We make inspection equipment for contractors who survey small process pipes and drains. We need a snake-like pipe inspection robot that crawls through them on a tether and shows the inside.

1. Volume: 12 a year, built to order.
2. Pipes: bores of 102 to 127 mm, level, sloping or vertical. Elbows have a 128 mm centreline radius and may turn in any plane, so the robot must be able to turn itself round the pipe.
3. Pull: 202 N in all, counting tether drag and, in a riser, its own weight. Drag builds up as the tether pays out, so full pull is needed for 5 minutes at a time. The tether's anchorage must stand the same 202 N.
4. Speed: at least 4 m a minute.
5. Launching: it goes in straight through a 600 mm long access piece.
6. Mass: 2.7 kg at most, because one person holds it over the opening.
7. Tether: our surface box gives 24 V DC, fused at 5 A. Six wires carry power, a CAN pair and a composite video pair to a sealed M12 x 1 panel socket. A separate 2 mm cord takes the strain.
8. Picture: a live, lit view along the pipe.
9. Walls are wet, oily and gritty. It must stand splashing, not immersion.
10. If power fails in a riser, it must not fall. It may hang on the cord.
11. Boards and wheels must be changeable on a bench with hand tools.
12. Cost: 5,500 euros each for parts and bought-in work, with no more than 3,000 euros of tooling in all.

Our shop has CNC and manual machine tools, a press and an electronics bench. Regular suppliers do castings, printing, sheet work, mouldings, springs, gears, heat treatment, plating, extrusions and circuit boards.

---

**What the pipe asks for**

The robot must press on opposite walls, or it can't climb. It must also bend: with a 128 mm elbow, the inner wall has a radius of 77 mm in the 102 mm bore and 64.5 mm in the 127 mm bore. The 202 N pull sizes the drives, and the 5 A fuse limits their number.

| Choice | Option | Result at the brief's limits |
|---|---|---|
| Grip | Floor crawler | Nothing presses on the opposite wall, so no risers |
| | Three-armed tractor | 30 mm wheels leave a 42 mm core; three 19 mm motors side by side need 40.9 mm, which leaves 0.5 mm for a shell |
| | **Folding chain** | Wheels press alternately on both walls, and the motors lie in the links |
| Joints | Three springs | About 136 N on the walls; 202 N would need a friction coefficient of at least 1.5 |
| | Three motors | Eight drives x 0.77 A = 6.2 A, over the fuse |
| | **Springs outside, motor in the middle** | Six drives x 0.77 A = 4.6 A |
| Wheel motors | Crosswise | 64 mm long in a 54 mm bay |
| | **Lengthwise, with bevels** | Fits |

**Four links, three driven axles**

Each joint axis is also a wheel axle. One axle pulls 2.07 N m / 0.03 m = 69 N, so it takes three. The axles stand 120 mm apart, with 122 mm to the ball at each end. Straight length is 122 + 120 + 120 + 122 + 57 = 541 mm. A fifth link would make 661 mm and miss the access piece.

Each inner link's belly is an arch, 12.9 mm deep over 72 mm. The tightest inner wall rises 11.0 mm over that length, so it enters the hollow.

**Wheels that also roll sideways**

To turn the robot round the pipe, the wheels must give way crosswise. Each axle carries two 60 mm omni wheels with six rubber rollers apiece. The far wheel is clocked by 30 degrees, which sets its rollers against the near wheel's gaps. The outer plate ends 2 mm inside the frame, since a round wall leans in over it.

**Axle drives**

- The motor gives 10 mN m at 9,650 rpm. Through 172:1 and an 11:24 bevel pair (375:1, 55% efficient) that is 2.07 N m at 25.7 rpm, or 4.8 m a minute.
- The gearhead sees 1.12 N m, and 1.69 N m at the current limit. It is rated at 1.4 N m, and 2 N m briefly.
- The axle is hardened stainless, 6 mm. If one wheel takes the full 3.1 N m peak, the drilled hexagon end sees about 160 MPa, taken as a 4.9 x 3 mm tube.
- Two 686 bearings in the lids and a bronze bush carry the axle.

**Pressing on the wall**

The outer joints have torsion springs of 0.0123 N m a degree, relaxed at 112 degrees. In a 102 mm bore the joint stands near 20 degrees, which leaves 1.13 N m. At the straight stop the 2.3 mm wire sees about 1,250 MPa.

The middle joint uses the same gearmotor with a 12:48 pair: 688:1, 3.8 N m. It drives through a rubber ring of 33.5 x 22 x 6 mm that twists 9 degrees at that torque. Dogs stop it at 12 degrees. Two potentiometers read both sides, and their difference gives the torque. A straight 127 mm bore folds this joint by 47 degrees; it may go to 68.

Together the joints put about 260 N on the walls in the small bore and 215 N in the large one. The outer axles get least of it, 72 and 58 N each, and must each pull 67 N. That needs a friction coefficient of 0.94 in the small bore and 1.16 in the large one.

The bevel thrust, 94 N at rated torque, pushes the middle links apart. The middle axle's hub caps hold them together, so shims take up its float.

**Turning round the pipe**

Two domes form a ball at each end, and a 22 mm gearmotor turns it about the link's axis with 2.3 N m at 42 rpm. The springs press each ball with only 7 to 9.5 N, so grip can use about 0.3 N m (9.5 N x 32.5 mm at a coefficient of 1). The motor is far stronger than that. The controller must ease the middle joint while rolling, to unload the wheels. In a riser that also loosens the robot's hold: in the large bore the springs alone leave about 50 N on the wheels, which at a coefficient of 0.4 carries 20 N, less than the robot's 23 N. How far the joint may be eased there must be worked out before release, and a cord that leads up must be taut meanwhile; one that trails below a climbing robot can't hold it. Two 6802 bearings carry the ball's shaft.

**Materials and processes at 12 a year**

The tooling limit rules out injection moulds for two dozen inner covers a year. Printed nylon needs no tool and has little more than a third of aluminium's density, which serves the mass. Metal stays where shafts, gears and the axles' own bearings need it.

| Pieces | Material | Process |
|---|---|---|
| Bodies, covers, joint rings, drums, brackets, camera pod, cord guide | PA12 | Powder printed; bearing seats bored |
| Lids, roll housings | Aluminium 6061-T6 | Turned, milled |
| Wheel plates | Aluminium 6061-T6 | Laser-cut, tumbled |
| Wheel frames; hub caps; joint hubs | Aluminium 7075-T6 | Laser-cut and milled; turned and broached; turned and milled, one also hobbed |
| Axles | Stainless 420 | Turned, milled, hardened, ground |
| Cross axles, roll shafts, seal washers, disc plate | Stainless 303 | Turned; cross axles ground, plate hobbed |
| Bushes, arbors, motor mounts | Phosphor bronze | Turned; mounts also milled |
| Roller cores, spacers, sensor pinions | Brass C360 | Turned; pinions hobbed |
| Rollers, dome tyres, elastic disc | Nitrile rubber | Moulded in simple tools |
| Dome hubs | Acetal | Turned |
| Springs | Spring steel | Coiled |
| Shim; gaskets | Stainless 304; foam | Laser-cut |
| Boards | FR4 | Reflowed |

Gearmotors, bevel gears, bearings, seals, sensors, camera and connectors are bought. One gearmotor type serves four drives, which keeps the cost down.

**Wires, camera and tether**

Six wires pass from link to link beside the axles, through lined holes in the hubs. Closed conduits in the drive rings, and a shelf and a hood in the middle drum, keep them from the gears. The camera is tilted up by 25 degrees, because the front link dips by 13 to 27 degrees in a pipe. Its axis passes 37.6 mm from the ball's centre, clear of the 33 mm that the domes sweep. Two wire-rope whiskers also stand on the front link.

The cord's eye is a nylon bridge in the rear body: 202 N / (2 x 11.9 mm²) = 8.5 MPa in shear.

**Assembly and service**

1. Fit inserts, bearings and bushes.
2. Bond the elastic disc, pick its shim and fit it into the middle joint's drum.
3. Build each joint ring with its motor, push it into its link and join the middle links.
4. Add springs and end links, then thread the harness.
5. Fit axles and lids, then boards and covers.
6. Shim the middle axle and fit the wheels.

A wheel comes off with one screw. A drive or roll board comes out once its cover, locking plugs and screws are off. The sensor board lies inside the middle joint, which must be taken apart for it.

**Check against the brief**

| Need | Verdict |
|---|---|
| 12 a year | Met: no process needs a larger batch |
| Bores | Fold range met; climbing to be tested |
| Elbows | To be tested; the belly's hollow is deeper than the inner wall's rise |
| Turning round the pipe | To be tested; ball grip is small, and in a riser the robot may slip while the middle joint is eased |
| 202 N pull | Motors give 207 N only if the gears reach the assumed 55%, so their torque must be measured; missed on wet or oily walls, where rubber can't grip that well; dry walls to be tested |
| 5 minutes at full pull | To be tested: two motors leave 15 W in a closed link; estimate 6 minutes from cold, then a third of the pull |
| Anchorage 202 N | Eye 8.5 MPa; whole load path to be tested |
| 4 m a minute | To be tested with the tether's voltage drop: 4.55 at a full 24 V in the smallest bore, where the rollers touch the wall at a radius of 28.2 mm |
| 600 mm access | Met: 541 mm |
| 2.7 kg | Estimate 2.37 kg, to be weighed |
| 24 V, 5 A, M12 | Voltage and socket met; current not shown: drives 4.6 A at their limit, 4.8 A with the logic, is 4% under the fuse, so the current limits' tolerance must be worked out and the limits lowered if it takes more |
| Picture | Live video and four LEDs fitted, their light to be tested; axis clear; the domes may hide a fifth of the view, to be tested |
| Splashing | Gaskets, O-rings and V-rings fitted; to be tested |
| Power failure | To be tested with the anchorage: there is no brake, so it hangs on the cord, which must be kept taut; missed if the cord is slack or trails below a climbing robot, which then falls |
| Bench service | Met for wheels, drive boards and roll boards; to be tested for the sensor board |
| Cost and tooling | Not costed: suppliers' prices must be summed against both limits before release; printing, shared gearmotors and simple rubber moulds serve them |

**Slipping on oil, falling on a slack cord**

- The middle joint must press harder, with a larger, slower gearhead, stronger bevels and a stiffer rubber ring; their room and mass, and the wheels' added rolling drag, must be checked. Each outer axle needs 67 N divided by the friction coefficient, which must be measured on an oily wall: at 0.4 that is 168 N, against 58 N now, and with the springs' share of 17 N unchanged it takes 3.8 N m x 151 / 41 = 14 N m.
- The four 19 mm motors need brakes that close when the power fails; their hold on a wet wall must be tested, yet the axles' brakes must slip before the cord's 202 N, so that a dead robot can be hauled out. They lengthen the inner links, whose bellies must be hollowed deeper for more than 5 mm (across 77 mm the tightest inner wall rises 12.8 mm), and their coils warm the closed links and must fit in the 0.2 A that drives and logic leave under the fuse.

Neither change is in the model that follows, and both hold up its release.

design.py (build123d, millimetres) builds the pieces and their assembly, and ends with product, the parts list, where each made piece names the folder of its shop programs. Its other words: bodies: what moves as one, the first standing still; joins: how the copies of a body hold; joints: a tree, each at 0 in the pose drawn; stops: copies that meet at the end of a range; couples: gears, screws, belts and cables; rolls: how it runs on the floor; springs: their two ends; cables: drawn only; order: each copy with the way it comes from, and how far; show: about six seconds of the product at work; along: threaded on before the wire is fixed; yearly: how many are made in a year; spec: the ratings, loads, sizes and flows of such a product; drives: what moves each axis. Part 1 of 4:

FILE: design.py
"""Four-link zigzag pipe inspection robot for bores of 102 to 127 mm.

A link's frame has x along the link from its joint, y across and z toward its back.
Every joint ring lies on +y of its own frame; its mate is turned half round about z.
Round pieces are built along z.
"""
import math
from collections import defaultdict, namedtuple
from functools import cache

from build123d import *


# Chain
LINK = 120
END_LINK = 122
SLOPES = (56, -37.5, 28)
FOLD_MAX = 105  # J1 and J3, from straight
MIDDLE_RANGE = (-68, 60)  # J2, kept by the controller; beyond it the covers meet at -70 and the undersides at 97
AXLE_CLOCK = (0, 68, 82)
FAR_CLOCK = 30

# Omni wheels
WHEEL_R = 30
WHEEL_Y = 31.5
ROLLERS = 6
ROLLER_D = 12.5
ROLLER_L = 16
CORE_D = 5
CORE_L = 16.6
PIN_D = 2
PIN_L = 22
PIN_R = WHEEL_R - ROLLER_D / 2
PIN_SLOT = 2.05
CORE_CHAMFER = 0.2
WINDOW_W = 17
WINDOW_R = 17
WINDOW_FILLET = 2
FRAME_T = 4
PLATE_T = 2
FRAME_Y = 28.5
FRAME_ARM = (28.6, 27.7)  # radius at an arm's corners and midway between them
PLATE_ARM = (26.6, 26.3)  # set back, because a round pipe's wall leans in over the outer plate
ARM_SCREW_R = 23.5
CAP_D = 33
CAP_TOP_D = 19
CAP_H = 6.2
CAP_BOSS_D = 12
CAP_WELL_D = 10.5
CAP_WELL = 2.7
CAP_SCREW_R = 13.5
CAP_Y = FRAME_Y + FRAME_T + PLATE_T
CAP_SCREW_SUNK = 0.5

# Axles and lids
AXLE_D = 6
AXLE_END = 37.8
HEX_AF = 5
HEX_PLAY = 0.1  # across the flats, off the axle: a milled hexagon in a broached one
AXLE_FLOAT = 0.1
AXLE_SHIM_D = 8  # fills the middle axle's float, on the 686's inner ring alone
B686 = (6, 8.2, 13, 5)  # bore, inner ring, outside, width; the 686 and the 6802 are ordered with rubber seals on both sides, 2RS
B6802 = (15, 17.9, 24, 5)
B6706 = (30, 32.4, 37, 4)
B106 = (6, 7.2, 10, 3)
B6706_FLANGE = (39, 0.8)
PRESS = 0.01  # of a bearing in a metal seat
SLIDE = 0.02  # of an outer ring that is pushed into its seat by hand, with retaining compound
PLASTIC_PRESS = 0.04
DRUM_PRESS = 0.09  # of a joint bearing in its nylon drum, which grows as it warms
LID_D = 43
LID_T = 2
LID_PILOT = 0.8
LID_SEAT = 0.4
LID_SCREW_R = 18.8
LID_CLOCK = 38
NARROW_LID_CLOCK = 53  # on the narrow middle ring, clear of its long tongue
LID_RING = (31, 1)
LID_GROOVE = (1.5, 0.8)
HEX_Y = 28

# Joint rings
DRUM_R = 21.5
RING_Y = 22.5
END_X = 22.5
ARM_TOP = 31
END_ARM_TOP = 28
HEEL = -END_X * math.tan(math.radians((180 - FOLD_MAX) / 2))  # where two bellies meet at full fold
HEEL_LAND = 1.5
SEAM = 5
MIDDLE_SEAM = 10
SEAM_GAP = 0.5
DRUM_BAND = (4.5, 0.5)  # width and depth of the sunk band on a spring drum, beside the seam
CHAMBER_D = 30
WEB_Y = (9.5, 12.5)
ARM_SCREW = (16.5, 25.3)  # y and z
END_ARM_SCREW = (15, 22.7)
ARM_SEAT_X = 18.5
ARM_WELL_D = 6
ARM_MOUTH_X = 17.5  # the screw's well is open to the arm's face up to here, where its roof is 1 thick
TONGUE_TOP = -17
TONGUE_SCREW_S = 16.4  # along the motor's axis
TONGUE_BOSS = (7, 6.6)  # diameter and height, round an insert that reaches into the gear chamber
# Each tongue: the y of its inner edge, its tip along the motor's axis, its thickness, and its screws, which stand toward the seam, where a pull along the robot pries
Tongue = namedtuple("Tongue", "edge tip thickness screws sunk")
END_TONGUE = Tongue(0.2, 12, 3.2, ((4, TONGUE_SCREW_S), (16.4, TONGUE_SCREW_S)), sunk=True)
INNER_TONGUE = Tongue(5.2, 12, 3.2, ((9, TONGUE_SCREW_S), (16.4, TONGUE_SCREW_S)), sunk=True)
# The narrow ring pries hardest, with 460 N at full pull: two button heads in line share it, on a longer and thicker tongue that bears 1100 N
NARROW_TONGUE = Tongue(10.2, 4.5, 4, ((15, TONGUE_SCREW_S), (15, 10.4)), sunk=False)
TOP_SCREW = (0.5, 24.7, 15.5)  # across, above and along the motor's axis
TOP_TONGUE = ((-3.5, 4.5), (19.5, 22.7), (11.5, 28))
TOP_INSERT_L = 3
RING_DUCT_Y = (12.5, 16.3)
DRUM_DUCT_Y = (15.8, 20.6)
CONDUIT_Y = 12.4  # where the harness turns from a ring's conduit into the hub
CONDUIT_BEND = 4.2
GUARD_T = 1  # walls between harness and gears
SHELF_D = 22
DUCT_H = 3.6
DUCT_ANGLE = 63
DUCT_Z = 19.3
END_DUCT_Z = 15.6
BRACKET_X = 10.5
BRACKET_Y = 12.5
BRACKET_PROUD = 1.6
BRACKET_SUNK = 2
BRACKET_SCREW = (16.5, 3.5)
FINGER_X = 3
FINGER_GAP = 0.5

# Drives
MOTOR_Y = 14
MOTOR_TILT = 8
PAD_S = 25
PLATE_OUTLINE = ((3, 14.2), (8.5, 7))
MOTOR_PLATE_T = 3
PLATE_SCREW_Z = 11.8
GEARMOTOR = dict(head=(19, 30), can=(19, 34), pilot=(8, 1.5), shaft=(4, 13), circle=14)
ROLL_MOTOR = dict(head=(22, 26), can=(22, 31), pilot=(12, 1.5), shaft=(6, 15), circle=17)
THERMISTOR = (6, 3.5, 1.6)  # length, width, height
THERMISTOR_ANGLE = 130  # round the motor, toward the open bay's middle
ENCODER = (16, 5)
ENCODER_SPIGOT = (10, 1.5)
GEARHEAD = 172
ROLL_GEARHEAD = 231
DRIVE_BEVEL = (1, 11, 24, 4.4)  # module, teeth, teeth, face
JOINT_BEVEL = (0.7, 12, 48, 5.2)
BEVEL_SHIFT = 0.3
PINION_HUB_D = 8
PINION_JOURNAL = 6.5
PINION_END = 24.5
PINION_BORE_END = 14.7
PINION_WAY = 14
SHAFT_FLAT = 0.5
AXLE_SNOUT = 13  # where the motor mounts' snouts end, along the motor's axis
JOINT_SNOUT = 17.5
DRUM_WAY_END = 16.6
WAY_NOTCH = (6, 19)  # width and end of the notch that opens the pinion's way into the disc's bore, where they all but meet
SCALLOP_D = 5
GEAR_HUB_D = 10.4
GEAR_HUB_Y = 13.5
GEAR_PIN_Y = 15.8
GEAR_PIN = (2, 10)
GEAR_BACK_Y = 21.4
HUB_D = 32
HUB_PILOT_D = 17
HUB_PILOT = 1.5
HUB_BORE = 8
WAY_D = 4  # the harness's own hole through a hub, a plate or a wheel, which is lined with nylon
HUB_NOTCH = 4.4
ANCHOR_WAY_R = 6.4
HUB_DOWEL = (4, 8, 3.5)  # diameter, length, depth in the hub
BUSH_BORE = 6.05
BUSH_END = 12.8
BUSH_PLAY = 0.03  # in the hub, filled with retaining compound, so that the bore stays as reamed
BUSH_RELIEF = 6.6
GUARD_BUSH = (8.8, 7, -21.3)  # outside, mouth, and the y at which it ends
THRUST_BUSH = (12.4, 8)  # outside, and the mouth that clears a bearing's inner ring
HUB_SCREW_R = 12
HUB_SLOT = (12.9, 12.4, 7)
WIRE_D = 2.3
COIL_R = 10.8  # 12.3 N mm a degree; at the straight stop the wire sees 1250 MPa, and the coil's bore has shrunk from 19.3 to 18.4
COIL_PITCH = 2.6
COIL_Y = 0.9
COIL_TURNS = 6
ARBOR = (17.8, 16.2)  # outside and bore of the sleeve between coil and harness
ARBOR_SEAT = 3  # its depth in the anchor hub
ARBOR_END = 16.6  # in the drum's y: under the last turn, and short of the harness's bend
LEG_BEND = 3
ANCHOR_LEG = 5.5
SLOT_LEG = 14
RELAXED = 112
ANCHORS = 8
ANCHOR_R = math.hypot(COIL_R, LEG_BEND)
DOG_R = 12.7  # the stop of a straightened spring joint
DOG_H = 8
DOG_SPAN = 28
DOG_ANGLES = (45, 225)
SPUR_M = 0.5
DISC_TEETH = 70
INPUT_TEETH = 42
ANGLE_TEETH = 39
MARK = (1.5, 0.6)  # diameter and depth of the timing marks
MARK_ANGLE = 247.5  # in the disc hub's frame, between a dowel and a screw
MARK_R = (13.5, 23, 7)  # on the disc hub, on the middle drum's seam face, and on a sensor pinion
DISC_D = 33.5
DISC_BORE = 22
DISC_Y = (-3.5, 2.5)
DISC_PLATE_T = 3.5
DISC_HUB_T = 1.5
TWIST_STOP = 12  # degrees each way, after which the dogs of hub and plate meet inside the rubber ring
TWIST_DOG_R = (6.5, 10.8)
TWIST_DOG_H = 5.5
PLATE_DOGS = (45, 135, 225, 315)  # from the harness's way
PLATE_DOG_SPAN = 28
HUB_DOG_SPAN = 90 - PLATE_DOG_SPAN - 2 * TWIST_STOP
SHIM_D = 28
SHIM_T = 0.3
JOINT_GEAR_T = 3.2
GEAR_PILOT_D = 12.5
GEAR_PILOT_L = 1.3
GEAR_DOWEL = (3, 6, 2.5)  # diameter, length, depth in the disc plate; the two carry the peak torque at 330 N each, without the screws' friction
GEAR_SCREW_R = 8.6
GEAR_WAY_R = 8.9
LINER_BORE = 3.5
JOINT_HUB = (12.2, 4.4)  # diameter, and its reach beyond the apex
JOINT_SKIRT = 2.8
INPUT_POT_ANGLE = 30
ANGLE_POT_ANGLE = 3.5
SENSOR_Y = -2.4
SENSOR_T = 1
SENSOR_PINION_T = 1
PINION_FACES = (DISC_Y[1] + 0.1, DISC_Y[0] + 0.1)  # y of the input and the angle pinion
POT = (12, 11, 2.1)
SENSOR_LEAD_Z = 13
SENSOR_WINDOW = 8.5  # half height of the opening between the disc's bore and the sensor room, which leaves no feather edge
SENSOR_SCREWS = ((25.5, -10.7), (25.5, 22.3))
SENSOR_OUTLINE = ((18.4, -13), (28, -13), (34, -5), (34, 18.5), (28, 24.8), (18.4, 24.8))

# Inner links
BACK_Z = 39
RIDGE_Y = 20
SIDE_Y = 37.5
COVER_T = 2
FLANGE_Z = 32.8
FLANGE_KNEE = (32, 34.6)
RAMP_X = 39
SKIRT_X = 30.5
SKIRT_Z = 17.2
SKIRT_FOOT = (37.5, 10.3)
SKIRT_ARCH = 13
BELLY_Z = -5.5
BELLY = ((13, 0), (26, 5.5), (36, 17.5))  # half width and rise above the keel
CORNER_Y = 25
CORNER_R = 6
WALL = 2.2
TUNNEL_D = 10.4
TUNNEL_Z = 32.6
NOTCH_Y = 7
NOTCH_X = 38.5
SPINE = (5, 0.3)  # half width and height of the low rib from notch to notch
FACET = (47, 0.7)  # where the shoulders begin to draw in toward the ends, and by how much
FLANGE_SCREW = (27.5, 13.2)
SIDE_SCREW = (40, 14.2)
DECK_Z = 24
BLOCK_X = 33
BAY_X = 36
BAY_Y = 27
GASKET_W = 2.7
GASKET_T = 2.5
SQUEEZED = 1.6
DRIVE_BOARD = (34, 53)
BOARD_T = 1.6
DRIVE_BOARD_SCREW = (13.8, 24)

# End links. Rows: x, half width at the crease, half width of the keel, keel height
END_ROWS = ((END_X, 35.5, 20, -18.5), (37, 36, 15, -15.5), (52, 36, 13, -13.2), (66, 35.5, 12, -13), (81, 34, 12, -14.2), (96, 31, 13, -15.8))
END_DECK = 29
DECK_FALL = 0.12
END_CHAMFER = 56.8  # y + z on the shoulder, at the body's rear face
CHAMFER_FALL = 0.17
END_COVER_X = (26.4, 86)
END_COVER_Y = 31.5
END_COVER_T = 1.7
COVER_STEP = (33, 29.8)  # x of the step in the cover's edge and of the seam below it; half width behind it
SHOULDER_SEAM = 0.5
COVER_LIP = (82.5, 16, 0.8)  # the sunk lip at the cover's nose: x, half width, depth
END_BACK = ((26.4, 30.6), (29, 33.3), (38, 33.3), (86, 23.3))
END_SCREW = (30.7, 17.7)
LUG_SCREW = (76, 30.6)
LUG_R = 5
END_BAY = ((44, 81), 21)
ROLL_BOARD = (35, 41)
ROLL_BOARD_Z = 14
ROLL_BOARD_SCREW = (14.6, 17.8)
LEDGE_X = (54, 57)
POD_Y = 7
POD_FORK = 4.2
POD_SLOT_X = 40
POD_SCREW_X = 78
POD_KEEL_X = 54
POD_FLOOR = (28, 2.5)
POD_TOP = ((24.5, 29.5), (25.3, 34), (46, 35.8), (72, 35.3), (93, 30.3))
POD_CHANNEL = ((46, 31.5), (71, 35.4))
CAMERA = (3.9, 8)
CAMERA_Z = 28
CAMERA_RISE = 25  # link 1 dips by 13 to 27 degrees in a pipe: the camera looks along the bore, over all that the ball sweeps
CAMERA_CHIN = (3, 21.9)  # half width and underside of the boss round the camera's tail
LEAD_SLOT = (2.4, 4.8)
PORT = (44.5, 28.5, 5.5)
PORT_LEAN = 26
TETHER = (70, 13.5, 27.8)  # the socket's seat on the rear cover
TETHER_RISE = 5  # degrees by which the plug aims over the rear ball
TETHER_NUT_CLOCK = 30
TETHER_PINS = 6
PORT_D = 12
PORT_THREAD = 6
PORT_RECESS = (17.5, 2.6)
PORT_HEAD = (14, 3)
PORT_WALL = 2.4
PORT_NUT = (14, 2.6)
PORT_WASHER = (17, 1.5)
PORT_SEAT = 1.2
ELBOW_D = 9
ELBOW_H = 7.6
ELBOW_L = 14
EYE_X = 28.5  # for the tether's strain cord
EYE_R = 4
EYE_D = 2.5
FEELER_ROOT = (58, 33.5, 14.7)
FEELER_WAY = (13.5, 3.5, 9.7)
FEELER_D = 0.8
FEELER_BEND = 3
SLEEVE = (2.5, 14)
SLEEVE_DISH = (8, 3.8, 0.6)  # length, width and depth of the hollow in which a sleeve leaves the shoulder
FEELER_STOP = (3.5, 4)
FEELER_PATHS = (((76, 39.5, 33.5), (78.5, 40, 49.5), (96, 40, 49.5)), ((78, -40, 43), (91, -40, 76)))

# Roll units
BALL_R = 32.5
DOME_Y = 15.5
DOME_STEPS = ((28.5, 17.3), (26, 20.3), (23.2, 23), (19.6, 26.2), (15.6, 28.6), (10.5, 30.6))
DOME_R = DOME_STEPS[0][0]
DOME_BOSS_D = 17
DOME_AXLE_END = 27.5
DOME_SCREW_R = 13
DOME_HUB = ((24, 16.5), (15.5, 23.5))
TYRE_STRETCH = 0.975  # on the hub's boss alone: the skirt lies on the cone unstretched, so that the rim runs clear of the link
DOME_SLEEVE = (3, 2.1, 3.5)
ROLL_X = 84
EAR_T = 4
EAR_D = 7
EAR_R = 17.5
EAR_ANGLE = 25
NOSE_D = 27
NOSE_END = 112
ROLL_WEB = 2.5
ROLL_FACE = ROLL_X + EAR_T
NOSE_MOUTH = 1  # of the bore, ahead of the bearings
SEAL_WASHER = (NOSE_D, 18.6, 1)  # outside, bore, thickness; a VA-16 V-ring on a 17 mm shaft needs a face from 19 to 26 at least
SEAL_PILOT = (23.9, 0.8)  # diameter and length, in the nose's mouth
SHAFT_X = 94
SHAFT_END = 131
SHAFT_HEAD_D = 17
SHAFT_PIN_X = 98
SHAFT_PIN = (2.5, 14)
INDEX_X = 97
INDEX_D = 3
MAGNET_L = 2
HALL_R = (8.2, 12)
INDEX_GROOVE = 2
CROSS_D = 8

# The boards have their chips below and their sockets on top. Sockets: kind, x, y, and the way that the mouth looks
CONNECTORS = {"2-pole": (2, 1.5), "3-pole": (3, 1.5), "4-pole": (4, 1.5), "6-pole": (6, 1.5), "6-pole power": (6, 2)}  # poles, pitch
SOCKET_DEPTH = {1.5: (3.3, 2.8), 2: (4.2, 3.4)}  # for each pitch: to the mouth, to the back
SOCKET_H = 2
PLUG_OUT = 1.5
DRIVE_SOCKETS = {"J1": ("6-pole power", -1.5, 13.5, 180), "J2": ("6-pole power", 1.5, -13.5, 0), "J3": ("2-pole", 7.2, 19.7, 0), "J4": ("2-pole", -7.2, -19.7, 180),
                 "J5": ("4-pole", -7.2, -9.2, 180), "J6": ("3-pole", 7.2, 8.45, 0)}
ROLL_SOCKETS = {"J1": ("6-pole power", -6.8, 10.5, 180), "J2": ("6-pole power", 7.2, -1.5, 270), "J3": ("6-pole", -6.8, -9, 180), "J4": ("4-pole", 8, 11, 180)}

INSERT_L = {2: 3, 2.5: 4, 3: 4}
CLEAR = {2: 2.4, 2.5: 2.9, 3: 3.4}
SUNK_HEAD = {2: 4.5, 2.5: 5.6, 3: 6.7}

X, Y, Z = Vector(1, 0, 0), Vector(0, 1, 0), Vector(0, 0, 1)
UP = (Align.CENTER, Align.CENTER, Align.MIN)
DOWN = (Align.CENTER, Align.CENTER, Align.MAX)
HALF_TURN = Rot(0, 0, 180)
OTHER_END = Pos(LINK, 0, 0) * HALF_TURN


def sin(degrees):
    return math.sin(math.radians(degrees))


def cos(degrees):
    return math.cos(math.radians(degrees))


def polar(r, degrees):
    return r * cos(degrees), r * sin(degrees)


def at(point, way, x_dir=None):
    """A place whose z points along way; for a screw, the way its head looks."""
    return Location(Plane(Vector(point), x_dir=x_dir, z_dir=way))


def across(y, angle=0, x=0, z=0):
    """A place on an axis across the link, z outward along +y, clocked from +x toward +z."""
    return at((x, y, z), Y, (cos(angle), 0, sin(angle)))


def circle_of(r, count, z=0, start=0):
    return [Pos(*polar(r, start + 360 * k / count), z) for k in range(count)]


def flipped(places):
    return [p * Rot(180, 0, 0) for p in places]


def outline(points, plane=Plane.XY, radii=None):
    """A sketch through the points; radii rounds the corners that it names by number."""
    with BuildSketch() as sketch:
        with BuildLine():
            Polyline(*points, close=True)
        make_face()
        for k, r in (radii or {}).items():
            fillet(sketch.vertices().sort_by_distance((*points[k], 0))[0], r)
    return plane * sketch.sketch


def hexagon(across_flats):
    with BuildSketch() as sketch:
        RegularPolygon(across_flats / 2, 6, major_radius=False, rotation=30)
    return sketch.sketch


def sector(r0, r1, a0, a1):
    with BuildSketch() as sketch:
        with BuildLine():
            for r, a in ((r0, a0), (r1, a1)):
                ThreePointArc(polar(r, a0), polar(r, (a0 + a1) / 2), polar(r, a1))
                Line(polar(r0, a), polar(r1, a))
        make_face()
    return sketch.sketch


def both_sides(half):
    return [*half, *[(-y, z) for y, z in reversed(half)]]


def both_ends(half):
    return [*half, *[(LINK - x, z) for x, z in reversed(half)]]


def side_plane(y):
    """Sketches in x and z at that y; they extrude toward -y."""
    return Plane.XZ.offset(-y)


def turn(points, mode=Mode.ADD):
    """Revolves a half section (r, z) about z."""
    revolve(outline(points, Plane.XZ), Axis.Z, mode=mode)


def block(x, y, z, mode=Mode.ADD, on=Location()):
    with Locations(on * Pos(sum(x) / 2, sum(y) / 2, sum(z) / 2)):
        Box(abs(x[1] - x[0]), abs(y[1] - y[0]), abs(z[1] - z[0]), mode=mode)


def boss(places, d, height):
    with Locations(*places):
        Cylinder(d / 2, abs(height), align=UP if height > 0 else DOWN)


def bore(places, d, depth):
    """Holes down from each place; a negative depth goes up."""
    with Locations(*places):
        Cylinder(d / 2, abs(depth), align=DOWN if depth > 0 else UP, mode=Mode.SUBTRACT)


def lead_in(places, d, size=0.4):
    with Locations(*places):
        Cone(d / 2 - 0.1, d / 2 + size, size + 0.1, align=DOWN, mode=Mode.SUBTRACT)


def countersink(places, d, depth):
    bore(places, CLEAR[d], depth)
    lead_in(places, CLEAR[d], (SUNK_HEAD[d] - CLEAR[d]) / 2)


def bearing_seat(size, depth, press=PRESS):
    """Radius and depth of the lead-in, the seat and the shoulder for a bearing's outer ring."""
    r = (size[2] - press) / 2
    return [(r + 0.3, 0), (r, 0.3), (r, depth), (size[2] / 2 - 1, depth)]


def insert_holes(places, d, depth=None):
    bore(places, d + 1, depth or INSERT_L[d] + 1.2)


def below(places, depth):
    return [p * Pos(0, 0, -depth) for p in places]


# Places that several pieces share
MOTOR_AXIS = at((0, MOTOR_Y, 0), (cos(MOTOR_TILT), 0, sin(MOTOR_TILT)), Y)  # from the bevels' apex; its x is the link's y
PAD = MOTOR_AXIS * Pos(0, 0, PAD_S)
THERMISTOR_AT = PAD * Pos(0, 0, MOTOR_PLATE_T + GEARMOTOR["head"][1] + THERMISTOR[0]) * Rot(0, 0, THERMISTOR_ANGLE)
PLATE_HOLES = [Pos(0, k * PLATE_SCREW_Z, 0) for k in (1, -1)]
LID = across(RING_Y, LID_CLOCK)
NARROW_LID = across(RING_Y, NARROW_LID_CLOCK)
LID_HOLES = circle_of(LID_SCREW_R, 4)
HUB = across(0, MOTOR_TILT)
HUB_HOLES = circle_of(HUB_SCREW_R, 4)[1:]
DOWEL_HOLES = circle_of(HUB_SCREW_R, 4, start=45)[1:3]
WAY_ANGLE = MOTOR_TILT - DUCT_ANGLE  # of the harness's way, in a hub's frame
TOP_HOLE = MOTOR_AXIS * at(TOP_SCREW, Y)
TOP_INSERT = TOP_HOLE * Pos(0, 0, TOP_TONGUE[1][1] - TOP_SCREW[1])
FLANGE_SLOPE = (FLANGE_KNEE[1] - FLANGE_Z) / (FLANGE_KNEE[0] - END_X)
FLANGE_HOLES = [end * at((FLANGE_SCREW[0], k * FLANGE_SCREW[1], FLANGE_Z + FLANGE_SLOPE * (FLANGE_SCREW[0] - END_X)), (-FLANGE_SLOPE, 0, 1))
                for end in (Location(), OTHER_END) for k in (1, -1)]
SIDE_HOLES = [at((x, k * SIDE_Y, SIDE_SCREW[1]), k * Y) for x in (SIDE_SCREW[0], LINK - SIDE_SCREW[0]) for k in (1, -1)]
DRIVE_BOARD_TOP = Pos(LINK / 2, 0, DECK_Z + BOARD_T)
DRIVE_BOARD_HOLES = [Pos(LINK / 2 + i * DRIVE_BOARD_SCREW[0], k * DRIVE_BOARD_SCREW[1], DECK_Z) for i in (1, -1) for k in (1, -1)]
ROLL_BOARD_TOP = Pos(sum(END_BAY[0]) / 2, 0, ROLL_BOARD_Z + BOARD_T)
ROLL_BOARD_HOLES = [ROLL_BOARD_TOP * Pos(ROLL_BOARD_SCREW[0], k * ROLL_BOARD_SCREW[1], -BOARD_T) for k in (1, -1)]
ROLL = at((0, 0, 0), X, Y)
EAR_HOLES = [Pos(*polar(EAR_R, angle)) for angle in (EAR_ANGLE, 180 - EAR_ANGLE)]
ROLL_HOLES = [ROLL * Pos(0, 0, ROLL_X) * hole for hole in EAR_HOLES]
PORT_AT = at(PORT, (0, cos(PORT_LEAN), -sin(PORT_LEAN)), X) * Pos(0, 0, -PORT_RECESS[1])
TETHER_AT = Pos(TETHER) * Rot(0, -TETHER_RISE, 0)
INDEX_LEAD_R = HALL_R[1] + 0.7
FEELERS = [at((FEELER_ROOT[0], k * FEELER_ROOT[1], FEELER_ROOT[2]), (FEELER_WAY[0], k * FEELER_WAY[1], FEELER_WAY[2])) for k in (1, -1)]
INPUT_POT = polar(SPUR_M * (DISC_TEETH + INPUT_TEETH) / 2, INPUT_POT_ANGLE)
ANGLE_POT = polar(SPUR_M * (DISC_TEETH + ANGLE_TEETH) / 2, ANGLE_POT_ANGLE)
SENSOR_HOLES = [at((x, SENSOR_Y + SENSOR_T, z), -Y) for x, z in SENSOR_SCREWS]


def tongue_holes(tongue):
    return [MOTOR_AXIS * at((y - MOTOR_Y, TONGUE_TOP, s), -Y) for y, s in tongue.screws]


def deck(x):
    return END_DECK - DECK_FALL * (x - END_X)


def shoulder(x):
    return END_CHAMFER - CHAMFER_FALL * (x - END_X)


def end_back(x):
    (x0, z0), (x1, z1) = END_BACK[2:]
    return z0 + (z1 - z0) * (x - x0) / (x1 - x0)


def on_deck(x, y=0):
    return at((x, y, deck(x)), (DECK_FALL, 0, 1), (1, 0, -DECK_FALL))


def on_shoulder(x, y):
    return at((x, y, shoulder(x) - abs(y)), (CHAMFER_FALL, math.copysign(1, y), 1), (1, 0, -CHAMFER_FALL))


def tangent_angle(corner):
    """Where a line from the corner touches the drum, on its way round the nearer side."""
    return math.degrees(math.atan2(corner[1], corner[0]) + math.copysign(math.acos(DRUM_R / math.hypot(*corner)), corner[1]))


END_HOLES = [on_deck(END_SCREW[0], k * END_SCREW[1]) for k in (1, -1)]
LUG_HOLES = [on_shoulder(LUG_SCREW[0], k * LUG_SCREW[1]) for k in (1, -1)]
POD_HOLE = at((POD_SCREW_X, 0, end_back(POD_SCREW_X)), (end_back(0) - end_back(1), 0, 1))
POD_SEAT = 6.5
CAMERA_AT = at((POD_TOP[-1][0], 0, CAMERA_Z), (cos(CAMERA_RISE), 0, sin(CAMERA_RISE)), Y)
CAMERA_TAIL = CAMERA_AT * Pos(0, 0, -CAMERA[1])
END_SEAT = 1.6
ARM_FACE = tangent_angle((END_X, END_ARM_TOP))
ON_ARM = at((DRUM_R * cos(ARM_FACE), 0, DRUM_R * sin(ARM_FACE)), (cos(ARM_FACE), 0, sin(ARM_FACE)), (sin(ARM_FACE), 0, -cos(ARM_FACE)))


def along_arm(x):
    return (x - DRUM_R * cos(ARM_FACE)) / sin(ARM_FACE)


BRACKET_HOLE = ON_ARM * Pos(along_arm(BRACKET_SCREW[0]), BRACKET_SCREW[1], -BRACKET_SUNK)


# Links and covers

@cache
def inner_hull(under):
    """The inner link's back and flanks, that far under the cover's face."""
    slant = under * math.tan(math.radians(22.5))
    ramp = [(END_X, FLANGE_Z), FLANGE_KNEE, (RAMP_X, BACK_Z), (LINK / 2, BACK_Z)]
    normals = [Vector(a[1] - b[1], b[0] - a[0]).normalized() for a, b in zip(ramp, ramp[1:])]
    knees = [Vector(p) - (m + n) * under / (1 + m.dot(n)) for p, m, n in zip(ramp[1:], normals, normals[1:])]
    section = both_sides([(SIDE_Y - under, -20), (SIDE_Y - under, BACK_Z + RIDGE_Y - SIDE_Y - slant), (RIDGE_Y - slant, BACK_Z - under + 0.01)])
    side = both_ends([(END_X, -20), (END_X, FLANGE_Z - under / normals[0].Y), *[(k.X, k.Y) for k in knees]])
    with BuildPart() as hull:
        extrude(outline(section, Plane.YZ, {1: 7 - under, 2: 7 - under, 3: 7 - under, 4: 7 - under}), LINK, dir=X)
        extrude(outline(side, Plane.XZ, {2: 4 + under, 3: 7 - under, 4: 7 - under, 5: 4 + under}), SIDE_Y + 1, both=True, mode=Mode.INTERSECT)
    return hull.part


@cache
def elbow(wall):
    """The room that the arched belly leaves for the inside of an elbow."""
    reach, sag = LINK / 2 - END_X - HEEL_LAND, BELLY_Z - HEEL * (1 + HEEL_LAND / END_X)
    radius = (reach ** 2 + sag ** 2) / (2 * sag)
    keel, bilge, flank = [(y - wall * k / 3, BELLY_Z + rise + wall) for k, (y, rise) in enumerate(BELLY)]
    with BuildPart() as room:
        with BuildSketch(Plane.YZ.offset(LINK / 2)):
            with BuildLine():
                Polyline((0, keel[1]), (0, BELLY_Z - radius), (SIDE_Y + 1, BELLY_Z - radius), (SIDE_Y + 1, flank[1]), flank)
                ThreePointArc(flank, bilge, keel)
                Line(keel, (0, keel[1]))
            make_face()
            mirror(about=Plane.YZ)
        revolve(axis=Axis((LINK / 2, 0, BELLY_Z - radius), Y))
    return room.part


@cache
def wheel_room():
    """What the omni wheels and their hub caps sweep, with clearance."""
    inside, gap = WHEEL_Y - ROLLER_D / 2, 0.7
    with BuildPart() as room:
        with BuildSketch(Plane.XY):
            with BuildLine():
                Polyline((WHEEL_R + gap, WHEEL_Y), (WHEEL_R + 2, WHEEL_Y + 9), (0, WHEEL_Y + 9), (0, inside - gap), (PIN_R, inside - gap))
                RadiusArc((PIN_R, inside - gap), (WHEEL_R + gap, WHEEL_Y), -(ROLLER_D / 2 + gap))
            make_face()
        revolve(axis=Axis.Y)
        mirror(about=Plane.XZ)
    return room.part


def heel_and_tongue(on, tongue):
    """The land on which two bellies meet, and the tongue that lies under the ring."""
    beyond = 1 + 10 / END_X
    extrude(on * outline([(END_X, HEEL), (END_X * beyond, HEEL * beyond), (END_X - 1, HEEL * beyond), (END_X - 1, HEEL)], Plane.XZ), SIDE_Y, both=True, mode=Mode.SUBTRACT)
    block((tongue.edge - MOTOR_Y, RING_Y - MOTOR_Y), (TONGUE_TOP - tongue.thickness, TONGUE_TOP), (tongue.tip, END_X - 1), on=on * MOTOR_AXIS)
    heads = [on * hole * Pos(0, 0, tongue.thickness) for hole in tongue_holes(tongue)]
    if tongue.sunk:
        countersink(heads, 3, tongue.thickness)
    else:
        bore(heads, CLEAR[3], tongue.thickness)


def plate_outline(play=0):
    half = [(x + play, y + play) for x, y in PLATE_OUTLINE]
    return outline(both_sides([*[(x, -y) for x, y in half], *reversed(half)]), radii={k: 2 + play for k in range(8)})


def ear_outline(play=0):
    """The roll housing's flange."""
    with BuildSketch() as sketch:
        Circle(NOSE_D / 2 + play)
        for angle in (EAR_ANGLE, 180 - EAR_ANGLE):
            SlotCenterPoint(polar(EAR_R / 2, angle), polar(EAR_R, angle), EAR_D + 2 * play)
        fillet([v for v in sketch.vertices() if abs(math.hypot(v.X, v.Y) - NOSE_D / 2 - play) < 0.01 and abs(v.Y) > 0.01], 3.5 - play)
    return sketch.sketch


@cache
def make_inner_body(rear=False):
    middle_end, spring_end = (Location(), OTHER_END) if rear else (OTHER_END, Location())
    with BuildPart() as body:
        add(inner_hull(COVER_T))
        plan = both_ends([(SKIRT_X + 1, -SIDE_Y), (END_X, -CORNER_Y), (END_X, CORNER_Y), (SKIRT_X + 1, SIDE_Y)])
        extrude(outline(plan, radii={k: CORNER_R for k in (1, 2, 5, 6)}), BACK_Z, both=True, mode=Mode.INTERSECT)
        add(elbow(0), mode=Mode.SUBTRACT)
        # Deck for the gasket, and the bay for motors and board
        block((BLOCK_X, LINK - BLOCK_X), (-SIDE_Y, SIDE_Y), (DECK_Z, BACK_Z), Mode.SUBTRACT)
        with BuildPart(mode=Mode.SUBTRACT):
            bay = both_ends([(BLOCK_X, -BAY_Y), (END_X + 6, 2 - CORNER_Y), (END_X + 6, CORNER_Y - 2), (BLOCK_X, BAY_Y)])
            extrude(outline(bay, Plane.XY.offset(DECK_Z - 2)), DECK_Z + 20, dir=-Z)
            block((BAY_X, LINK - BAY_X), (-BAY_Y, BAY_Y), (DECK_Z - 3, DECK_Z + 1))
            add(elbow(WALL), mode=Mode.SUBTRACT)
        for hole in DRIVE_BOARD_HOLES:
            side = math.copysign(1, hole.position.Y)
            block((-3, 3), (-3 * side, 4 * side), (-5, 0), on=hole)
        insert_holes(DRIVE_BOARD_HOLES, 2, 5)
        for end, tongue, way_y in ((spring_end, INNER_TONGUE, RING_DUCT_Y), (middle_end, *((INNER_TONGUE, DRUM_DUCT_Y) if rear else (NARROW_TONGUE, RING_DUCT_Y)))):
            heel_and_tongue(end, tongue)
            add(end * wheel_room(), mode=Mode.SUBTRACT)
            # Window for the ring's pad and its motor, duct for the harness, groove of the tunnel
            extrude(end * PAD * plate_outline(0.2), MOTOR_PLATE_T + 3.6, both=True, mode=Mode.SUBTRACT)
            bore([end * PAD * Pos(0, 0, -6)], GEARMOTOR["head"][0] + 0.4, -7 - MOTOR_PLATE_T - GEARMOTOR["head"][1] - GEARMOTOR["can"][1])
            block((END_X - 1, BLOCK_X), way_y, (DUCT_Z - 4, DUCT_Z + DUCT_H / 2 + 0.4), Mode.SUBTRACT, end)
            with Locations(end * at((END_X, 0, TUNNEL_Z), X)):
                Cone(NOTCH_Y - 0.5, TUNNEL_D / 2, BLOCK_X - END_X, align=UP, mode=Mode.SUBTRACT)
        insert_holes([middle_end * at((END_X, *ARM_SCREW), -X)], 3)
        block(*TOP_TONGUE, on=spring_end * MOTOR_AXIS)
        insert_holes([spring_end * TOP_INSERT], 2.5, TOP_INSERT_L + 0.5)
        insert_holes(below(FLANGE_HOLES, COVER_T), 2)
        insert_holes(below(SIDE_HOLES, COVER_T), 2.5)
        if rear:
            add(sensor_room(), mode=Mode.SUBTRACT)
            block((END_X - 1, BLOCK_X), (DISC_Y[1] - 1, MOTOR_Y), (-4, 15), Mode.SUBTRACT)
            for x, z in SENSOR_SCREWS:
                block((END_X - 1, x + 3), (SENSOR_Y - 2.2, SENSOR_Y + 1), (z - 2.7, z + 2.7), Mode.SUBTRACT)
    return body.part


@cache
def sensor_room():
    """The way in for the sensor board and its two pinions."""
    with BuildPart() as room:
        (x0, z0), (x1, _), *_, (_, z1) = SENSOR_OUTLINE
        way_in = [(x0 - 0.4, z0 - 0.4), (END_X, z0 - 0.4), (END_X, z0 - 1.3), (x1 + 0.3, z0 - 0.4), *[(x + 0.4, z + 0.4) for x, z in SENSOR_OUTLINE[2:5]], (x0 - 0.4, z1 + 0.4)]
        extrude(outline(way_in, side_plane(DISC_Y[1])), DISC_Y[1] - SENSOR_Y + 1.1, dir=-Y)
        for (x, z), teeth, y in ((INPUT_POT, INPUT_TEETH, (DISC_Y[1] - 0.4, DISC_Y[1] + 1.9)), (ANGLE_POT, ANGLE_TEETH, (DISC_Y[0] - 1.9, DISC_Y[0] + 0.5))):
            r = SPUR_M * (teeth + 2) / 2 + 0.4
            boss([across(y[0], 0, x, z)], 2 * r, y[1] - y[0])
            block((END_X - 4, x), y, (z - r, z + r))
        x, z = INPUT_POT
        block((END_X - 4, x + 4.5), (SENSOR_Y - 2.6, SENSOR_Y), (z - 4, z + 4))
    return room.part


@cache
def make_inner_cover():
    x0, rim = END_X + 0.3, DECK_Z + SQUEEZED
    with BuildPart() as cover:
        add(inner_hull(0))
        with BuildSketch(Plane.XZ):
            with BuildLine():
                edge = Polyline(SKIRT_FOOT, (SKIRT_X, SKIRT_Z), (SKIRT_X, FLANGE_Z - 3.5), (x0, FLANGE_Z - 3.5), (x0, BACK_Z + 1), (LINK / 2, BACK_Z + 1))
                mirror(edge, Plane.YZ.offset(LINK / 2))
                ThreePointArc(SKIRT_FOOT, (LINK / 2, SKIRT_ARCH), (LINK - SKIRT_FOOT[0], SKIRT_FOOT[1]))
            make_face()
        extrude(amount=SIDE_Y + 1, both=True, mode=Mode.INTERSECT)
        plan = both_ends([(SKIRT_X - 0.1, -SIDE_Y - 1), (SKIRT_X - 0.1, -CORNER_Y - 4.5), (x0 - 0.1, 0.5 - CORNER_Y), (x0 - 0.1, CORNER_Y - 0.5),
                          (SKIRT_X - 0.1, CORNER_Y + 4.5), (SKIRT_X - 0.1, SIDE_Y + 1)])
        extrude(outline(plan, radii={2: 4, 3: 4, 8: 4, 9: 4}), BACK_Z + 1, both=True, mode=Mode.INTERSECT)
        half, height = SPINE
        extrude(outline(both_sides([(half + 1, BACK_Z - height), (half - 1, BACK_Z + height)]), Plane.YZ.offset(RAMP_X + 2)), LINK - 2 * RAMP_X - 4, dir=X)
        start, depth = FACET
        for end in (Location(), OTHER_END):
            for side in (1, -1):
                facet = end * at((start, side * RIDGE_Y, BACK_Z), (-depth / (start - SKIRT_X), side * sin(45), cos(45)), (1, 0, depth / (start - SKIRT_X) / cos(45)))
                block((END_X - start - 1, 0), (-SIDE_Y, SIDE_Y), (0, 2 * depth), Mode.SUBTRACT, facet)
        # Inside: a rim on the gasket and the tunnel's tube stay
        with BuildPart(mode=Mode.SUBTRACT):
            add(inner_hull(COVER_T))
            block((BLOCK_X + 0.3, LINK - BLOCK_X - 0.3), (-SIDE_Y, SIDE_Y), (rim, BACK_Z), Mode.SUBTRACT)
            with BuildPart():
                add(inner_hull(COVER_T))
                block((BAY_X, LINK - BAY_X), (-BAY_Y, BAY_Y), (rim - 1, BACK_Z), Mode.INTERSECT)
                bore([at((0, 0, TUNNEL_Z), X)], TUNNEL_D + 2.4, -LINK)
        bore([at((0, 0, TUNNEL_Z), X)], TUNNEL_D, -LINK)
        notch = outline([(END_X, -NOTCH_Y), (NOTCH_X - 3, 2.2 - NOTCH_Y), (NOTCH_X, -1.5), (NOTCH_X, 1.5), (NOTCH_X - 3, NOTCH_Y - 2.2), (END_X, NOTCH_Y)],
                        Plane.XY.offset(TUNNEL_Z - 2), {1: 3, 2: 3, 3: 3, 4: 3})
        for end in (Location(), OTHER_END):
            extrude(end * notch, 10, dir=Z, mode=Mode.SUBTRACT)
        bore(below(FLANGE_HOLES, -1), CLEAR[2], COVER_T + 1.5)
        bore(SIDE_HOLES, CLEAR[2.5], COVER_T + 0.5)
    return cover.part


def end_section(x, crease, keel, floor, wall=0):
    half = [(keel - wall / 2, floor + wall), (crease - 1.4 * wall, shoulder(x) - crease), (shoulder(x) - deck(x) - wall / 2, deck(x) - wall)]
    return outline(both_sides(half), Plane.YZ.offset(x), {0: 6, 5: 6, 1: 1.5, 4: 1.5})


def port_hole(place, clock=0):
    """Seat for the sealing washer, hole for the M12 thread, and the pocket that holds its nut."""
    bore([place], PORT_RECESS[0], -8)
    bore([place], PORT_D + 0.2, PORT_THREAD)
    extrude(place * Pos(0, 0, -PORT_WALL) * Rot(0, 0, clock) * hexagon(PORT_NUT[0] + 0.3), -PORT_THREAD, mode=Mode.SUBTRACT)


@cache
def make_end_body(rear=False):
    (bay0, bay1), bay_y = END_BAY
    with BuildPart() as body:
        loft([end_section(*row) for row in END_ROWS])
        with Locations((END_LINK, 0, 0)):
            Sphere(BALL_R + 1.3, rotation=(0, 90, 0), mode=Mode.SUBTRACT)
        add(wheel_room(), mode=Mode.SUBTRACT)
        heel_and_tongue(Location(), END_TONGUE)
        # Bay for motor and board, with bosses left for the screws and the port
        with BuildPart(mode=Mode.SUBTRACT):
            loft([end_section(*row, wall=WALL + 0.6) for row in END_ROWS])
            extrude(outline([(x, y) for y, x in both_sides([(22, END_X + 2.5), (28, BLOCK_X + 2), (28, LUG_SCREW[0] - 8), (bay_y, LUG_SCREW[0] - 4), (bay_y, bay1)])]), 40, both=True, mode=Mode.INTERSECT)
            block((END_X, END_SCREW[0] + 3.5), (-30, 30), (END_ARM_SCREW[1] - 3.5, END_DECK), Mode.SUBTRACT)
            if not rear:
                bore([PORT_AT * Pos(0, 0, 8)], PORT_RECESS[0] + 3, 8 + PORT_WALL + PORT_NUT[1])
            for side in (1, -1):
                block((ROLL_X - 9.5, bay1), (side * 13, side * 30), (-20, ROLL_BOARD_Z), Mode.SUBTRACT)
                block(LEDGE_X, (side * 18, side * 30), (-20, ROLL_BOARD_Z), Mode.SUBTRACT)
        block((bay0, bay1), (-bay_y, bay_y), (ROLL_BOARD_Z, END_DECK + 1), Mode.SUBTRACT)
        extrude(on_deck(sum(END_BAY[0]) / 2) * end_gasket_outline(0.2), SQUEEZED, both=True, mode=Mode.SUBTRACT)
        bore([ROLL * Pos(0, 0, END_X + 2.5)], ROLL_MOTOR["can"][0] + 0.6, -END_LINK)
        extrude(ROLL * Pos(0, 0, ROLL_X) * ear_outline(0.2), NOSE_END - ROLL_X, dir=X, mode=Mode.SUBTRACT)
        insert_holes(ROLL_HOLES, 3)
        insert_holes(ROLL_BOARD_HOLES, 2)
        insert_holes(END_HOLES, 2)
        insert_holes(LUG_HOLES, 2.5)
        insert_holes([at((END_X, *END_ARM_SCREW), -X)], 3)
        block((END_X - 1, END_X + 6), DRUM_DUCT_Y, (END_DUCT_Z - DUCT_H / 2, END_DUCT_Z + DUCT_H / 2), Mode.SUBTRACT)
        block((ROLL_X - 10, ROLL_X + EAR_T), (-INDEX_LEAD_R - 0.9, -10), (-INDEX_GROOVE / 2, INDEX_GROOVE / 2), Mode.SUBTRACT)  # way of the Hall switch's lead
        for side in (1, -1):
            block((-SHOULDER_SEAM / 2, SHOULDER_SEAM / 2), (-5, 5), (-SHOULDER_SEAM, 1), Mode.SUBTRACT, on_shoulder(COVER_STEP[0], side * (COVER_STEP[1] + 4)))
        if rear:
            with Locations(at(on_deck(EYE_X).position, Y, Z)):
                Torus(EYE_R, EYE_D / 2, mode=Mode.SUBTRACT)
        else:
            port_hole(PORT_AT)
            bore(FEELERS, SLEEVE[0] + 0.1, -SLEEVE[1])
            length, width, depth = SLEEVE_DISH
            for mouth in below(FEELERS, -2.5):
                with BuildSketch(on_shoulder(mouth.position.X, mouth.position.Y)):
                    Ellipse(length / 2, width / 2)
                extrude(amount=depth, both=True, mode=Mode.SUBTRACT)
    return body.part


def end_gasket_outline(play=0):
    with BuildSketch() as sketch:
        RectangleRounded(END_BAY[0][1] - END_BAY[0][0] + 2 * (GASKET_W + play), 2 * (END_BAY[1] + GASKET_W + play), GASKET_W)
    return sketch.sketch


def end_shoulders(lift, top):
    """A wedge under the end link's two shoulders, lifted square to them."""
    rise = lift * math.sqrt(2 + CHAMFER_FALL ** 2)
    return [outline(both_sides([(shoulder(x) + rise, 0), (shoulder(x) + rise - top(x), top(x))]), Plane.YZ.offset(x)) for x in (END_X, END_LINK)]

@cache
def make_end_cover(rear=False):
    (x0, x1), (_, bay1), bay_y = END_COVER_X, *END_BAY
    with BuildPart() as cover:
        loft(end_shoulders(END_COVER_T, lambda x: BACK_Z), ruled=True)
        extrude(outline([(x0, 0), *END_BACK, (x1, 0)], Plane.XZ), SIDE_Y + 10, both=True, mode=Mode.INTERSECT)
        fillet([e for e in cover.edges() if 20 < abs(e.center().Y) < 27 and e.center().Z > 25 and e.center().X > END_BACK[1][0]], 4)
        loft(end_shoulders(0, deck), ruled=True, mode=Mode.SUBTRACT)
        with BuildPart(mode=Mode.INTERSECT):
            step_x, step_y = COVER_STEP
            plan = both_sides([(step_y - 1, x0 - 0.1), (step_y, step_x), (END_COVER_Y, step_x), (END_COVER_Y, LUG_SCREW[0] - 6), (END_COVER_Y - 2, x1 + 0.1)])
            extrude(outline([(x, y) for y, x in plan]), BACK_Z, dir=Z)
            boss(below(LUG_HOLES, 1), 2 * LUG_R, 4)
        block((0, POD_SLOT_X), (-POD_Y - 0.2, POD_Y + 0.2), (0, BACK_Z), Mode.SUBTRACT)
        lip_x, lip_y, sunk = COVER_LIP
        lip = [(lip_x - sunk, end_back(lip_x - sunk) + 0.1), (lip_x, end_back(lip_x) - sunk), (x1 + 1, end_back(x1 + 1) - sunk), (x1 + 1, BACK_Z)]
        for y in (lip_y, -POD_Y):
            extrude(outline(lip, side_plane(y)), lip_y - POD_Y, dir=-Y, mode=Mode.SUBTRACT)
        # Grooves for the pod's keels, hollow over the bay and boss for the pod's screw
        for y in (POD_Y + 0.2, 0.2 - POD_FORK):
            extrude(pod_keel(y), POD_Y - POD_FORK + 0.4, dir=-Y, mode=Mode.SUBTRACT)
        far = TETHER[0] - PORT_NUT[0] + 3 if rear else POD_SCREW_X - 7
        hollow = [(POD_KEEL_X, deck(POD_KEEL_X) - 1), (POD_KEEL_X, end_back(POD_KEEL_X) - 2), (far, end_back(far) - 2), (far, deck(bay1) - 1)]
        extrude(outline(hollow, Plane.XZ), bay_y, both=True, mode=Mode.SUBTRACT)
        boss(below([POD_HOLE], 1), 6.5, -4.5)
        insert_holes([POD_HOLE], 2.5, 4.8)
        if rear:  # a pad for the tether's socket
            boss([TETHER_AT], PORT_RECESS[0] - 0.2, -PORT_WALL - 2)
            port_hole(TETHER_AT, TETHER_NUT_CLOCK)
        else:
            bore([camera_way()], 2.5, 14)
        bore(below(END_HOLES, -END_SEAT), CLEAR[2], 3)
        bore(below(END_HOLES, -END_SEAT), 4.4, -6)
        bore(below(LUG_HOLES, -3), CLEAR[2.5], 4)
    return cover.part


def pod_keel(y):
    x0 = POD_SLOT_X - 0.2
    return outline([(x0, deck(x0) + 1), (POD_KEEL_X, end_back(POD_KEEL_X)), (x0, end_back(x0) + 0.5)], side_plane(y))


def camera_way():
    """Where the camera's lead dives from the pod through the cover."""
    return at((POD_SCREW_X - 6, sum(LEAD_SLOT) / 2, end_back(POD_SCREW_X - 6) + 1.5), (1, 0, 0.25))


@cache
def make_pod(rear=False):
    """In front it holds the camera; at the rear its channel leads the tether's strain cord from the eye."""
    nose = POD_TOP[-1][0]
    foot = [(nose, end_back(nose) + 0.3), (END_COVER_X[1], end_back(END_COVER_X[1])), (POD_SLOT_X - 0.2, end_back(POD_SLOT_X - 0.2)),
            (POD_SLOT_X - 0.2, deck(POD_SLOT_X - 0.2)), (POD_TOP[0][0], deck(POD_TOP[0][0]))]
    with BuildPart() as pod:
        extrude(outline([*POD_TOP, *foot], Plane.XZ, {1: 3.5, 2: 40, 3: 30}), POD_Y, both=True)
        fillet([e for e in pod.edges() if abs(e.center().Y) > POD_Y - 0.1 and e.center().Z > end_back(max(e.center().X, 46)) + 0.15
                and POD_TOP[0][0] + 0.1 < e.center().X < nose - 0.1 and e.center().Z > 31.9], 0.8)
        (x0, z0), (x1, z1) = POD_CHANNEL
        start = EYE_X + EYE_R + EYE_D if rear else POD_FLOOR[0]
        floor = [(start, 20), *[(x, deck(x) + POD_FLOOR[1]) for x in (start, POD_SLOT_X)], (POD_SLOT_X, 20)]
        extrude(outline([(END_X, 20), *floor, (x0, 20), (x0, z0 + 1), (x1, z1), (x1, BACK_Z), (END_X, BACK_Z)], Plane.XZ), POD_FORK, both=True, mode=Mode.SUBTRACT)
        for y in (POD_Y, -POD_FORK):
            extrude(pod_keel(y), POD_Y - POD_FORK, dir=-Y)
        bore(below([POD_HOLE], -POD_SEAT), CLEAR[2.5], POD_SEAT + 1)
        bore(below([POD_HOLE], -POD_SEAT), 5.4, -6)
        if rear:  # room for the tether's socket
            bore([TETHER_AT * Pos(0, 0, PORT_HEAD[1] + 0.4)], PORT_RECESS[0] + 0.3, 10)
        else:  # seat of the camera and the way of its lead
            block((END_COVER_X[1] + 0.2, nose - 3), (-CAMERA_CHIN[0], CAMERA_CHIN[0]), (CAMERA_CHIN[1], CAMERA_Z))
            block((-POD_Y, POD_Y), (0, POD_Y), (0, 2), Mode.SUBTRACT, CAMERA_AT)
            bore(below([CAMERA_AT], -1), CAMERA[0] + 0.1, CAMERA[1] + 1)
            back, (y0, y1) = CAMERA_TAIL.position.X + 0.2, LEAD_SLOT
            slot = [(POD_SCREW_X - 12, y0), (back - 5, y0), (back, -0.5), (back, y0), (back - 4, y1), (POD_SCREW_X - 12, y1)]
            extrude(outline(slot), CAMERA_Z + 0.8, dir=Z, mode=Mode.SUBTRACT)
    return pod.part


def ring_outline(y, top):
    upper, lower = tangent_angle((END_X, top)), tangent_angle((END_X, HEEL))
    with BuildSketch() as sketch:
        with BuildLine():
            Polyline(polar(DRUM_R, lower), (END_X, HEEL), (END_X, top), polar(DRUM_R, upper))
            ThreePointArc(polar(DRUM_R, upper), (-DRUM_R, 0), polar(DRUM_R, lower))
        make_face()
    return side_plane(y) * sketch.sketch


def duct(height, y, start):
    """The harness's way from that radius to the link."""
    knee = (height / math.tan(math.radians(DUCT_ANGLE)), height)
    with BuildSketch() as sketch:
        with BuildLine():
            FilletPolyline(polar(start, DUCT_ANGLE), knee, (END_X + 8, height), radius=4)
        trace(line_width=DUCT_H)
    return side_plane(y) * sketch.sketch


def conduit_corners(way_r):
    """Radius and y of the harness's centre line in a drive ring, from the hub to the duct."""
    return [(way_r, WEB_Y[0] - 2), (way_r, CONDUIT_Y), (DUCT_Z / sin(DUCT_ANGLE), sum(RING_DUCT_Y) / 2)]


def conduit(way_r, height):
    """A band of that height along the harness, in the plane through axle and duct."""
    hub, corner, knee = (Vector(p) for p in conduit_corners(way_r))
    with BuildSketch() as sketch:
        with BuildLine():
            FilletPolyline(hub, corner, knee - (knee - corner).normalized() * 3, radius=CONDUIT_BEND)
        trace(line_width=height)
    return Rot(0, -DUCT_ANGLE, 0) * sketch.sketch


def ring_features(screw, tongue, height, way_y, way_start, seat=LID):
    """What all rings have: lid seat, duct, and the screws to the link, the upper one lengthwise or down into a tongue."""
    lead_in([LID], CHAMBER_D, 0.3)
    insert_holes([seat * hole for hole in LID_HOLES], 2)
    extrude(duct(height, way_y[1], way_start), way_y[1] - way_y[0], dir=-Y, mode=Mode.SUBTRACT)
    block((tongue.edge - 0.2 - MOTOR_Y, RING_Y), (-END_X - 2, TONGUE_TOP), (tongue.tip - 0.2, END_X), Mode.SUBTRACT, MOTOR_AXIS)
    insert_holes(tongue_holes(tongue), 3, 5.4)
    if screw:
        bore([at((ARM_SEAT_X, *screw), -X)], CLEAR[3], END_X - ARM_SEAT_X)
        bore([at((ARM_SEAT_X, *screw), -X)], ARM_WELL_D, -END_X - 10)
        with BuildSketch(Plane((0, *screw))) as mouth:
            SlotOverall(2 * ARM_MOUTH_X, ARM_WELL_D)
        extrude(mouth.sketch, ARM_WELL_D, dir=Z, mode=Mode.SUBTRACT)
    else:
        (y0, y1), (low, high), (s0, s1) = TOP_TONGUE
        block((y0 - 0.2, y1 + 0.2), (low - 2.2, high), (s0 - 0.2, s1), Mode.SUBTRACT, MOTOR_AXIS)
        countersink([TOP_HOLE], 2.5, 3)
        bore([TOP_HOLE], SUNK_HEAD[2.5], -6)


def motor_pad(way_end):
    """The tilted pad that carries the motor mount and pilots the ring in its link."""
    with BuildPart(mode=Mode.PRIVATE) as pad:
        extrude(PAD * plate_outline(), 6, dir=-PAD.z_axis.direction)
        boss([PAD], GEARMOTOR["head"][0], -6)
        block((0, END_X), (0, 30), (-30, 30), Mode.SUBTRACT)
    add(pad.part)
    bore([PAD], PINION_WAY, PAD_S - way_end)
    insert_holes([PAD * hole for hole in PLATE_HOLES], 2)


def joint_bearing_seat(y):
    """Bored for an F6706 bearing whose flange lies flush with the seam face at y."""
    face = at((0, y, 0), -Y)
    bore([face], B6706[2] - DRUM_PRESS, B6706[3] + 0.5)
    bore([face], B6706_FLANGE[0] + 0.2, B6706_FLANGE[1])


@cache
def make_drive_ring(seam):
    """Carries an axle's motor and the hub of its joint."""
    middle = seam == MIDDLE_SEAM
    way_r = GEAR_WAY_R if middle else ANCHOR_WAY_R
    with BuildPart() as ring:
        extrude(ring_outline(RING_Y, ARM_TOP), RING_Y - seam, dir=-Y)
        if middle:
            boss([across(WEB_Y[0])], HUB_D, seam - WEB_Y[0])
        else:
            bore([across(WEB_Y[0])], HUB_D + 0.6, WEB_Y[0])
        bore([LID], CHAMBER_D, RING_Y - WEB_Y[1])
        bore([LID], HUB_PILOT_D + 0.2, RING_Y)
        lead_in([at((0, WEB_Y[0], 0), -Y)], HUB_PILOT_D + 0.2, 0.3)
        bore([HUB * hole * Pos(0, 0, WEB_Y[1]) for hole in HUB_HOLES], CLEAR[3], WEB_Y[1])
        bore([HUB * hole * Pos(0, 0, WEB_Y[1]) for hole in DOWEL_HOLES], HUB_DOWEL[0], WEB_Y[1])
        motor_pad(5)
        # A closed conduit keeps the harness from the bevel gears
        with BuildPart():
            extrude(conduit(way_r, DUCT_H + 2 * GUARD_T), DUCT_H / 2 + GUARD_T, both=True)
            bore([across(WEB_Y[0] + HUB_PILOT + 0.4)], 2 * DRUM_R, WEB_Y[1])
            bore([LID], HUB_BORE + 0.8, RING_Y)
        extrude(conduit(way_r, DUCT_H), DUCT_H / 2, both=True, mode=Mode.SUBTRACT)
        if middle:
            boss(tongue_holes(NARROW_TONGUE)[1:], TONGUE_BOSS[0], -TONGUE_BOSS[1])
            ring_features(ARM_SCREW, NARROW_TONGUE, DUCT_Z, RING_DUCT_Y, CHAMBER_D / 2 + 1, NARROW_LID)
        else:
            ring_features(None, INNER_TONGUE, DUCT_Z, RING_DUCT_Y, CHAMBER_D / 2 + 1)
    return ring.part
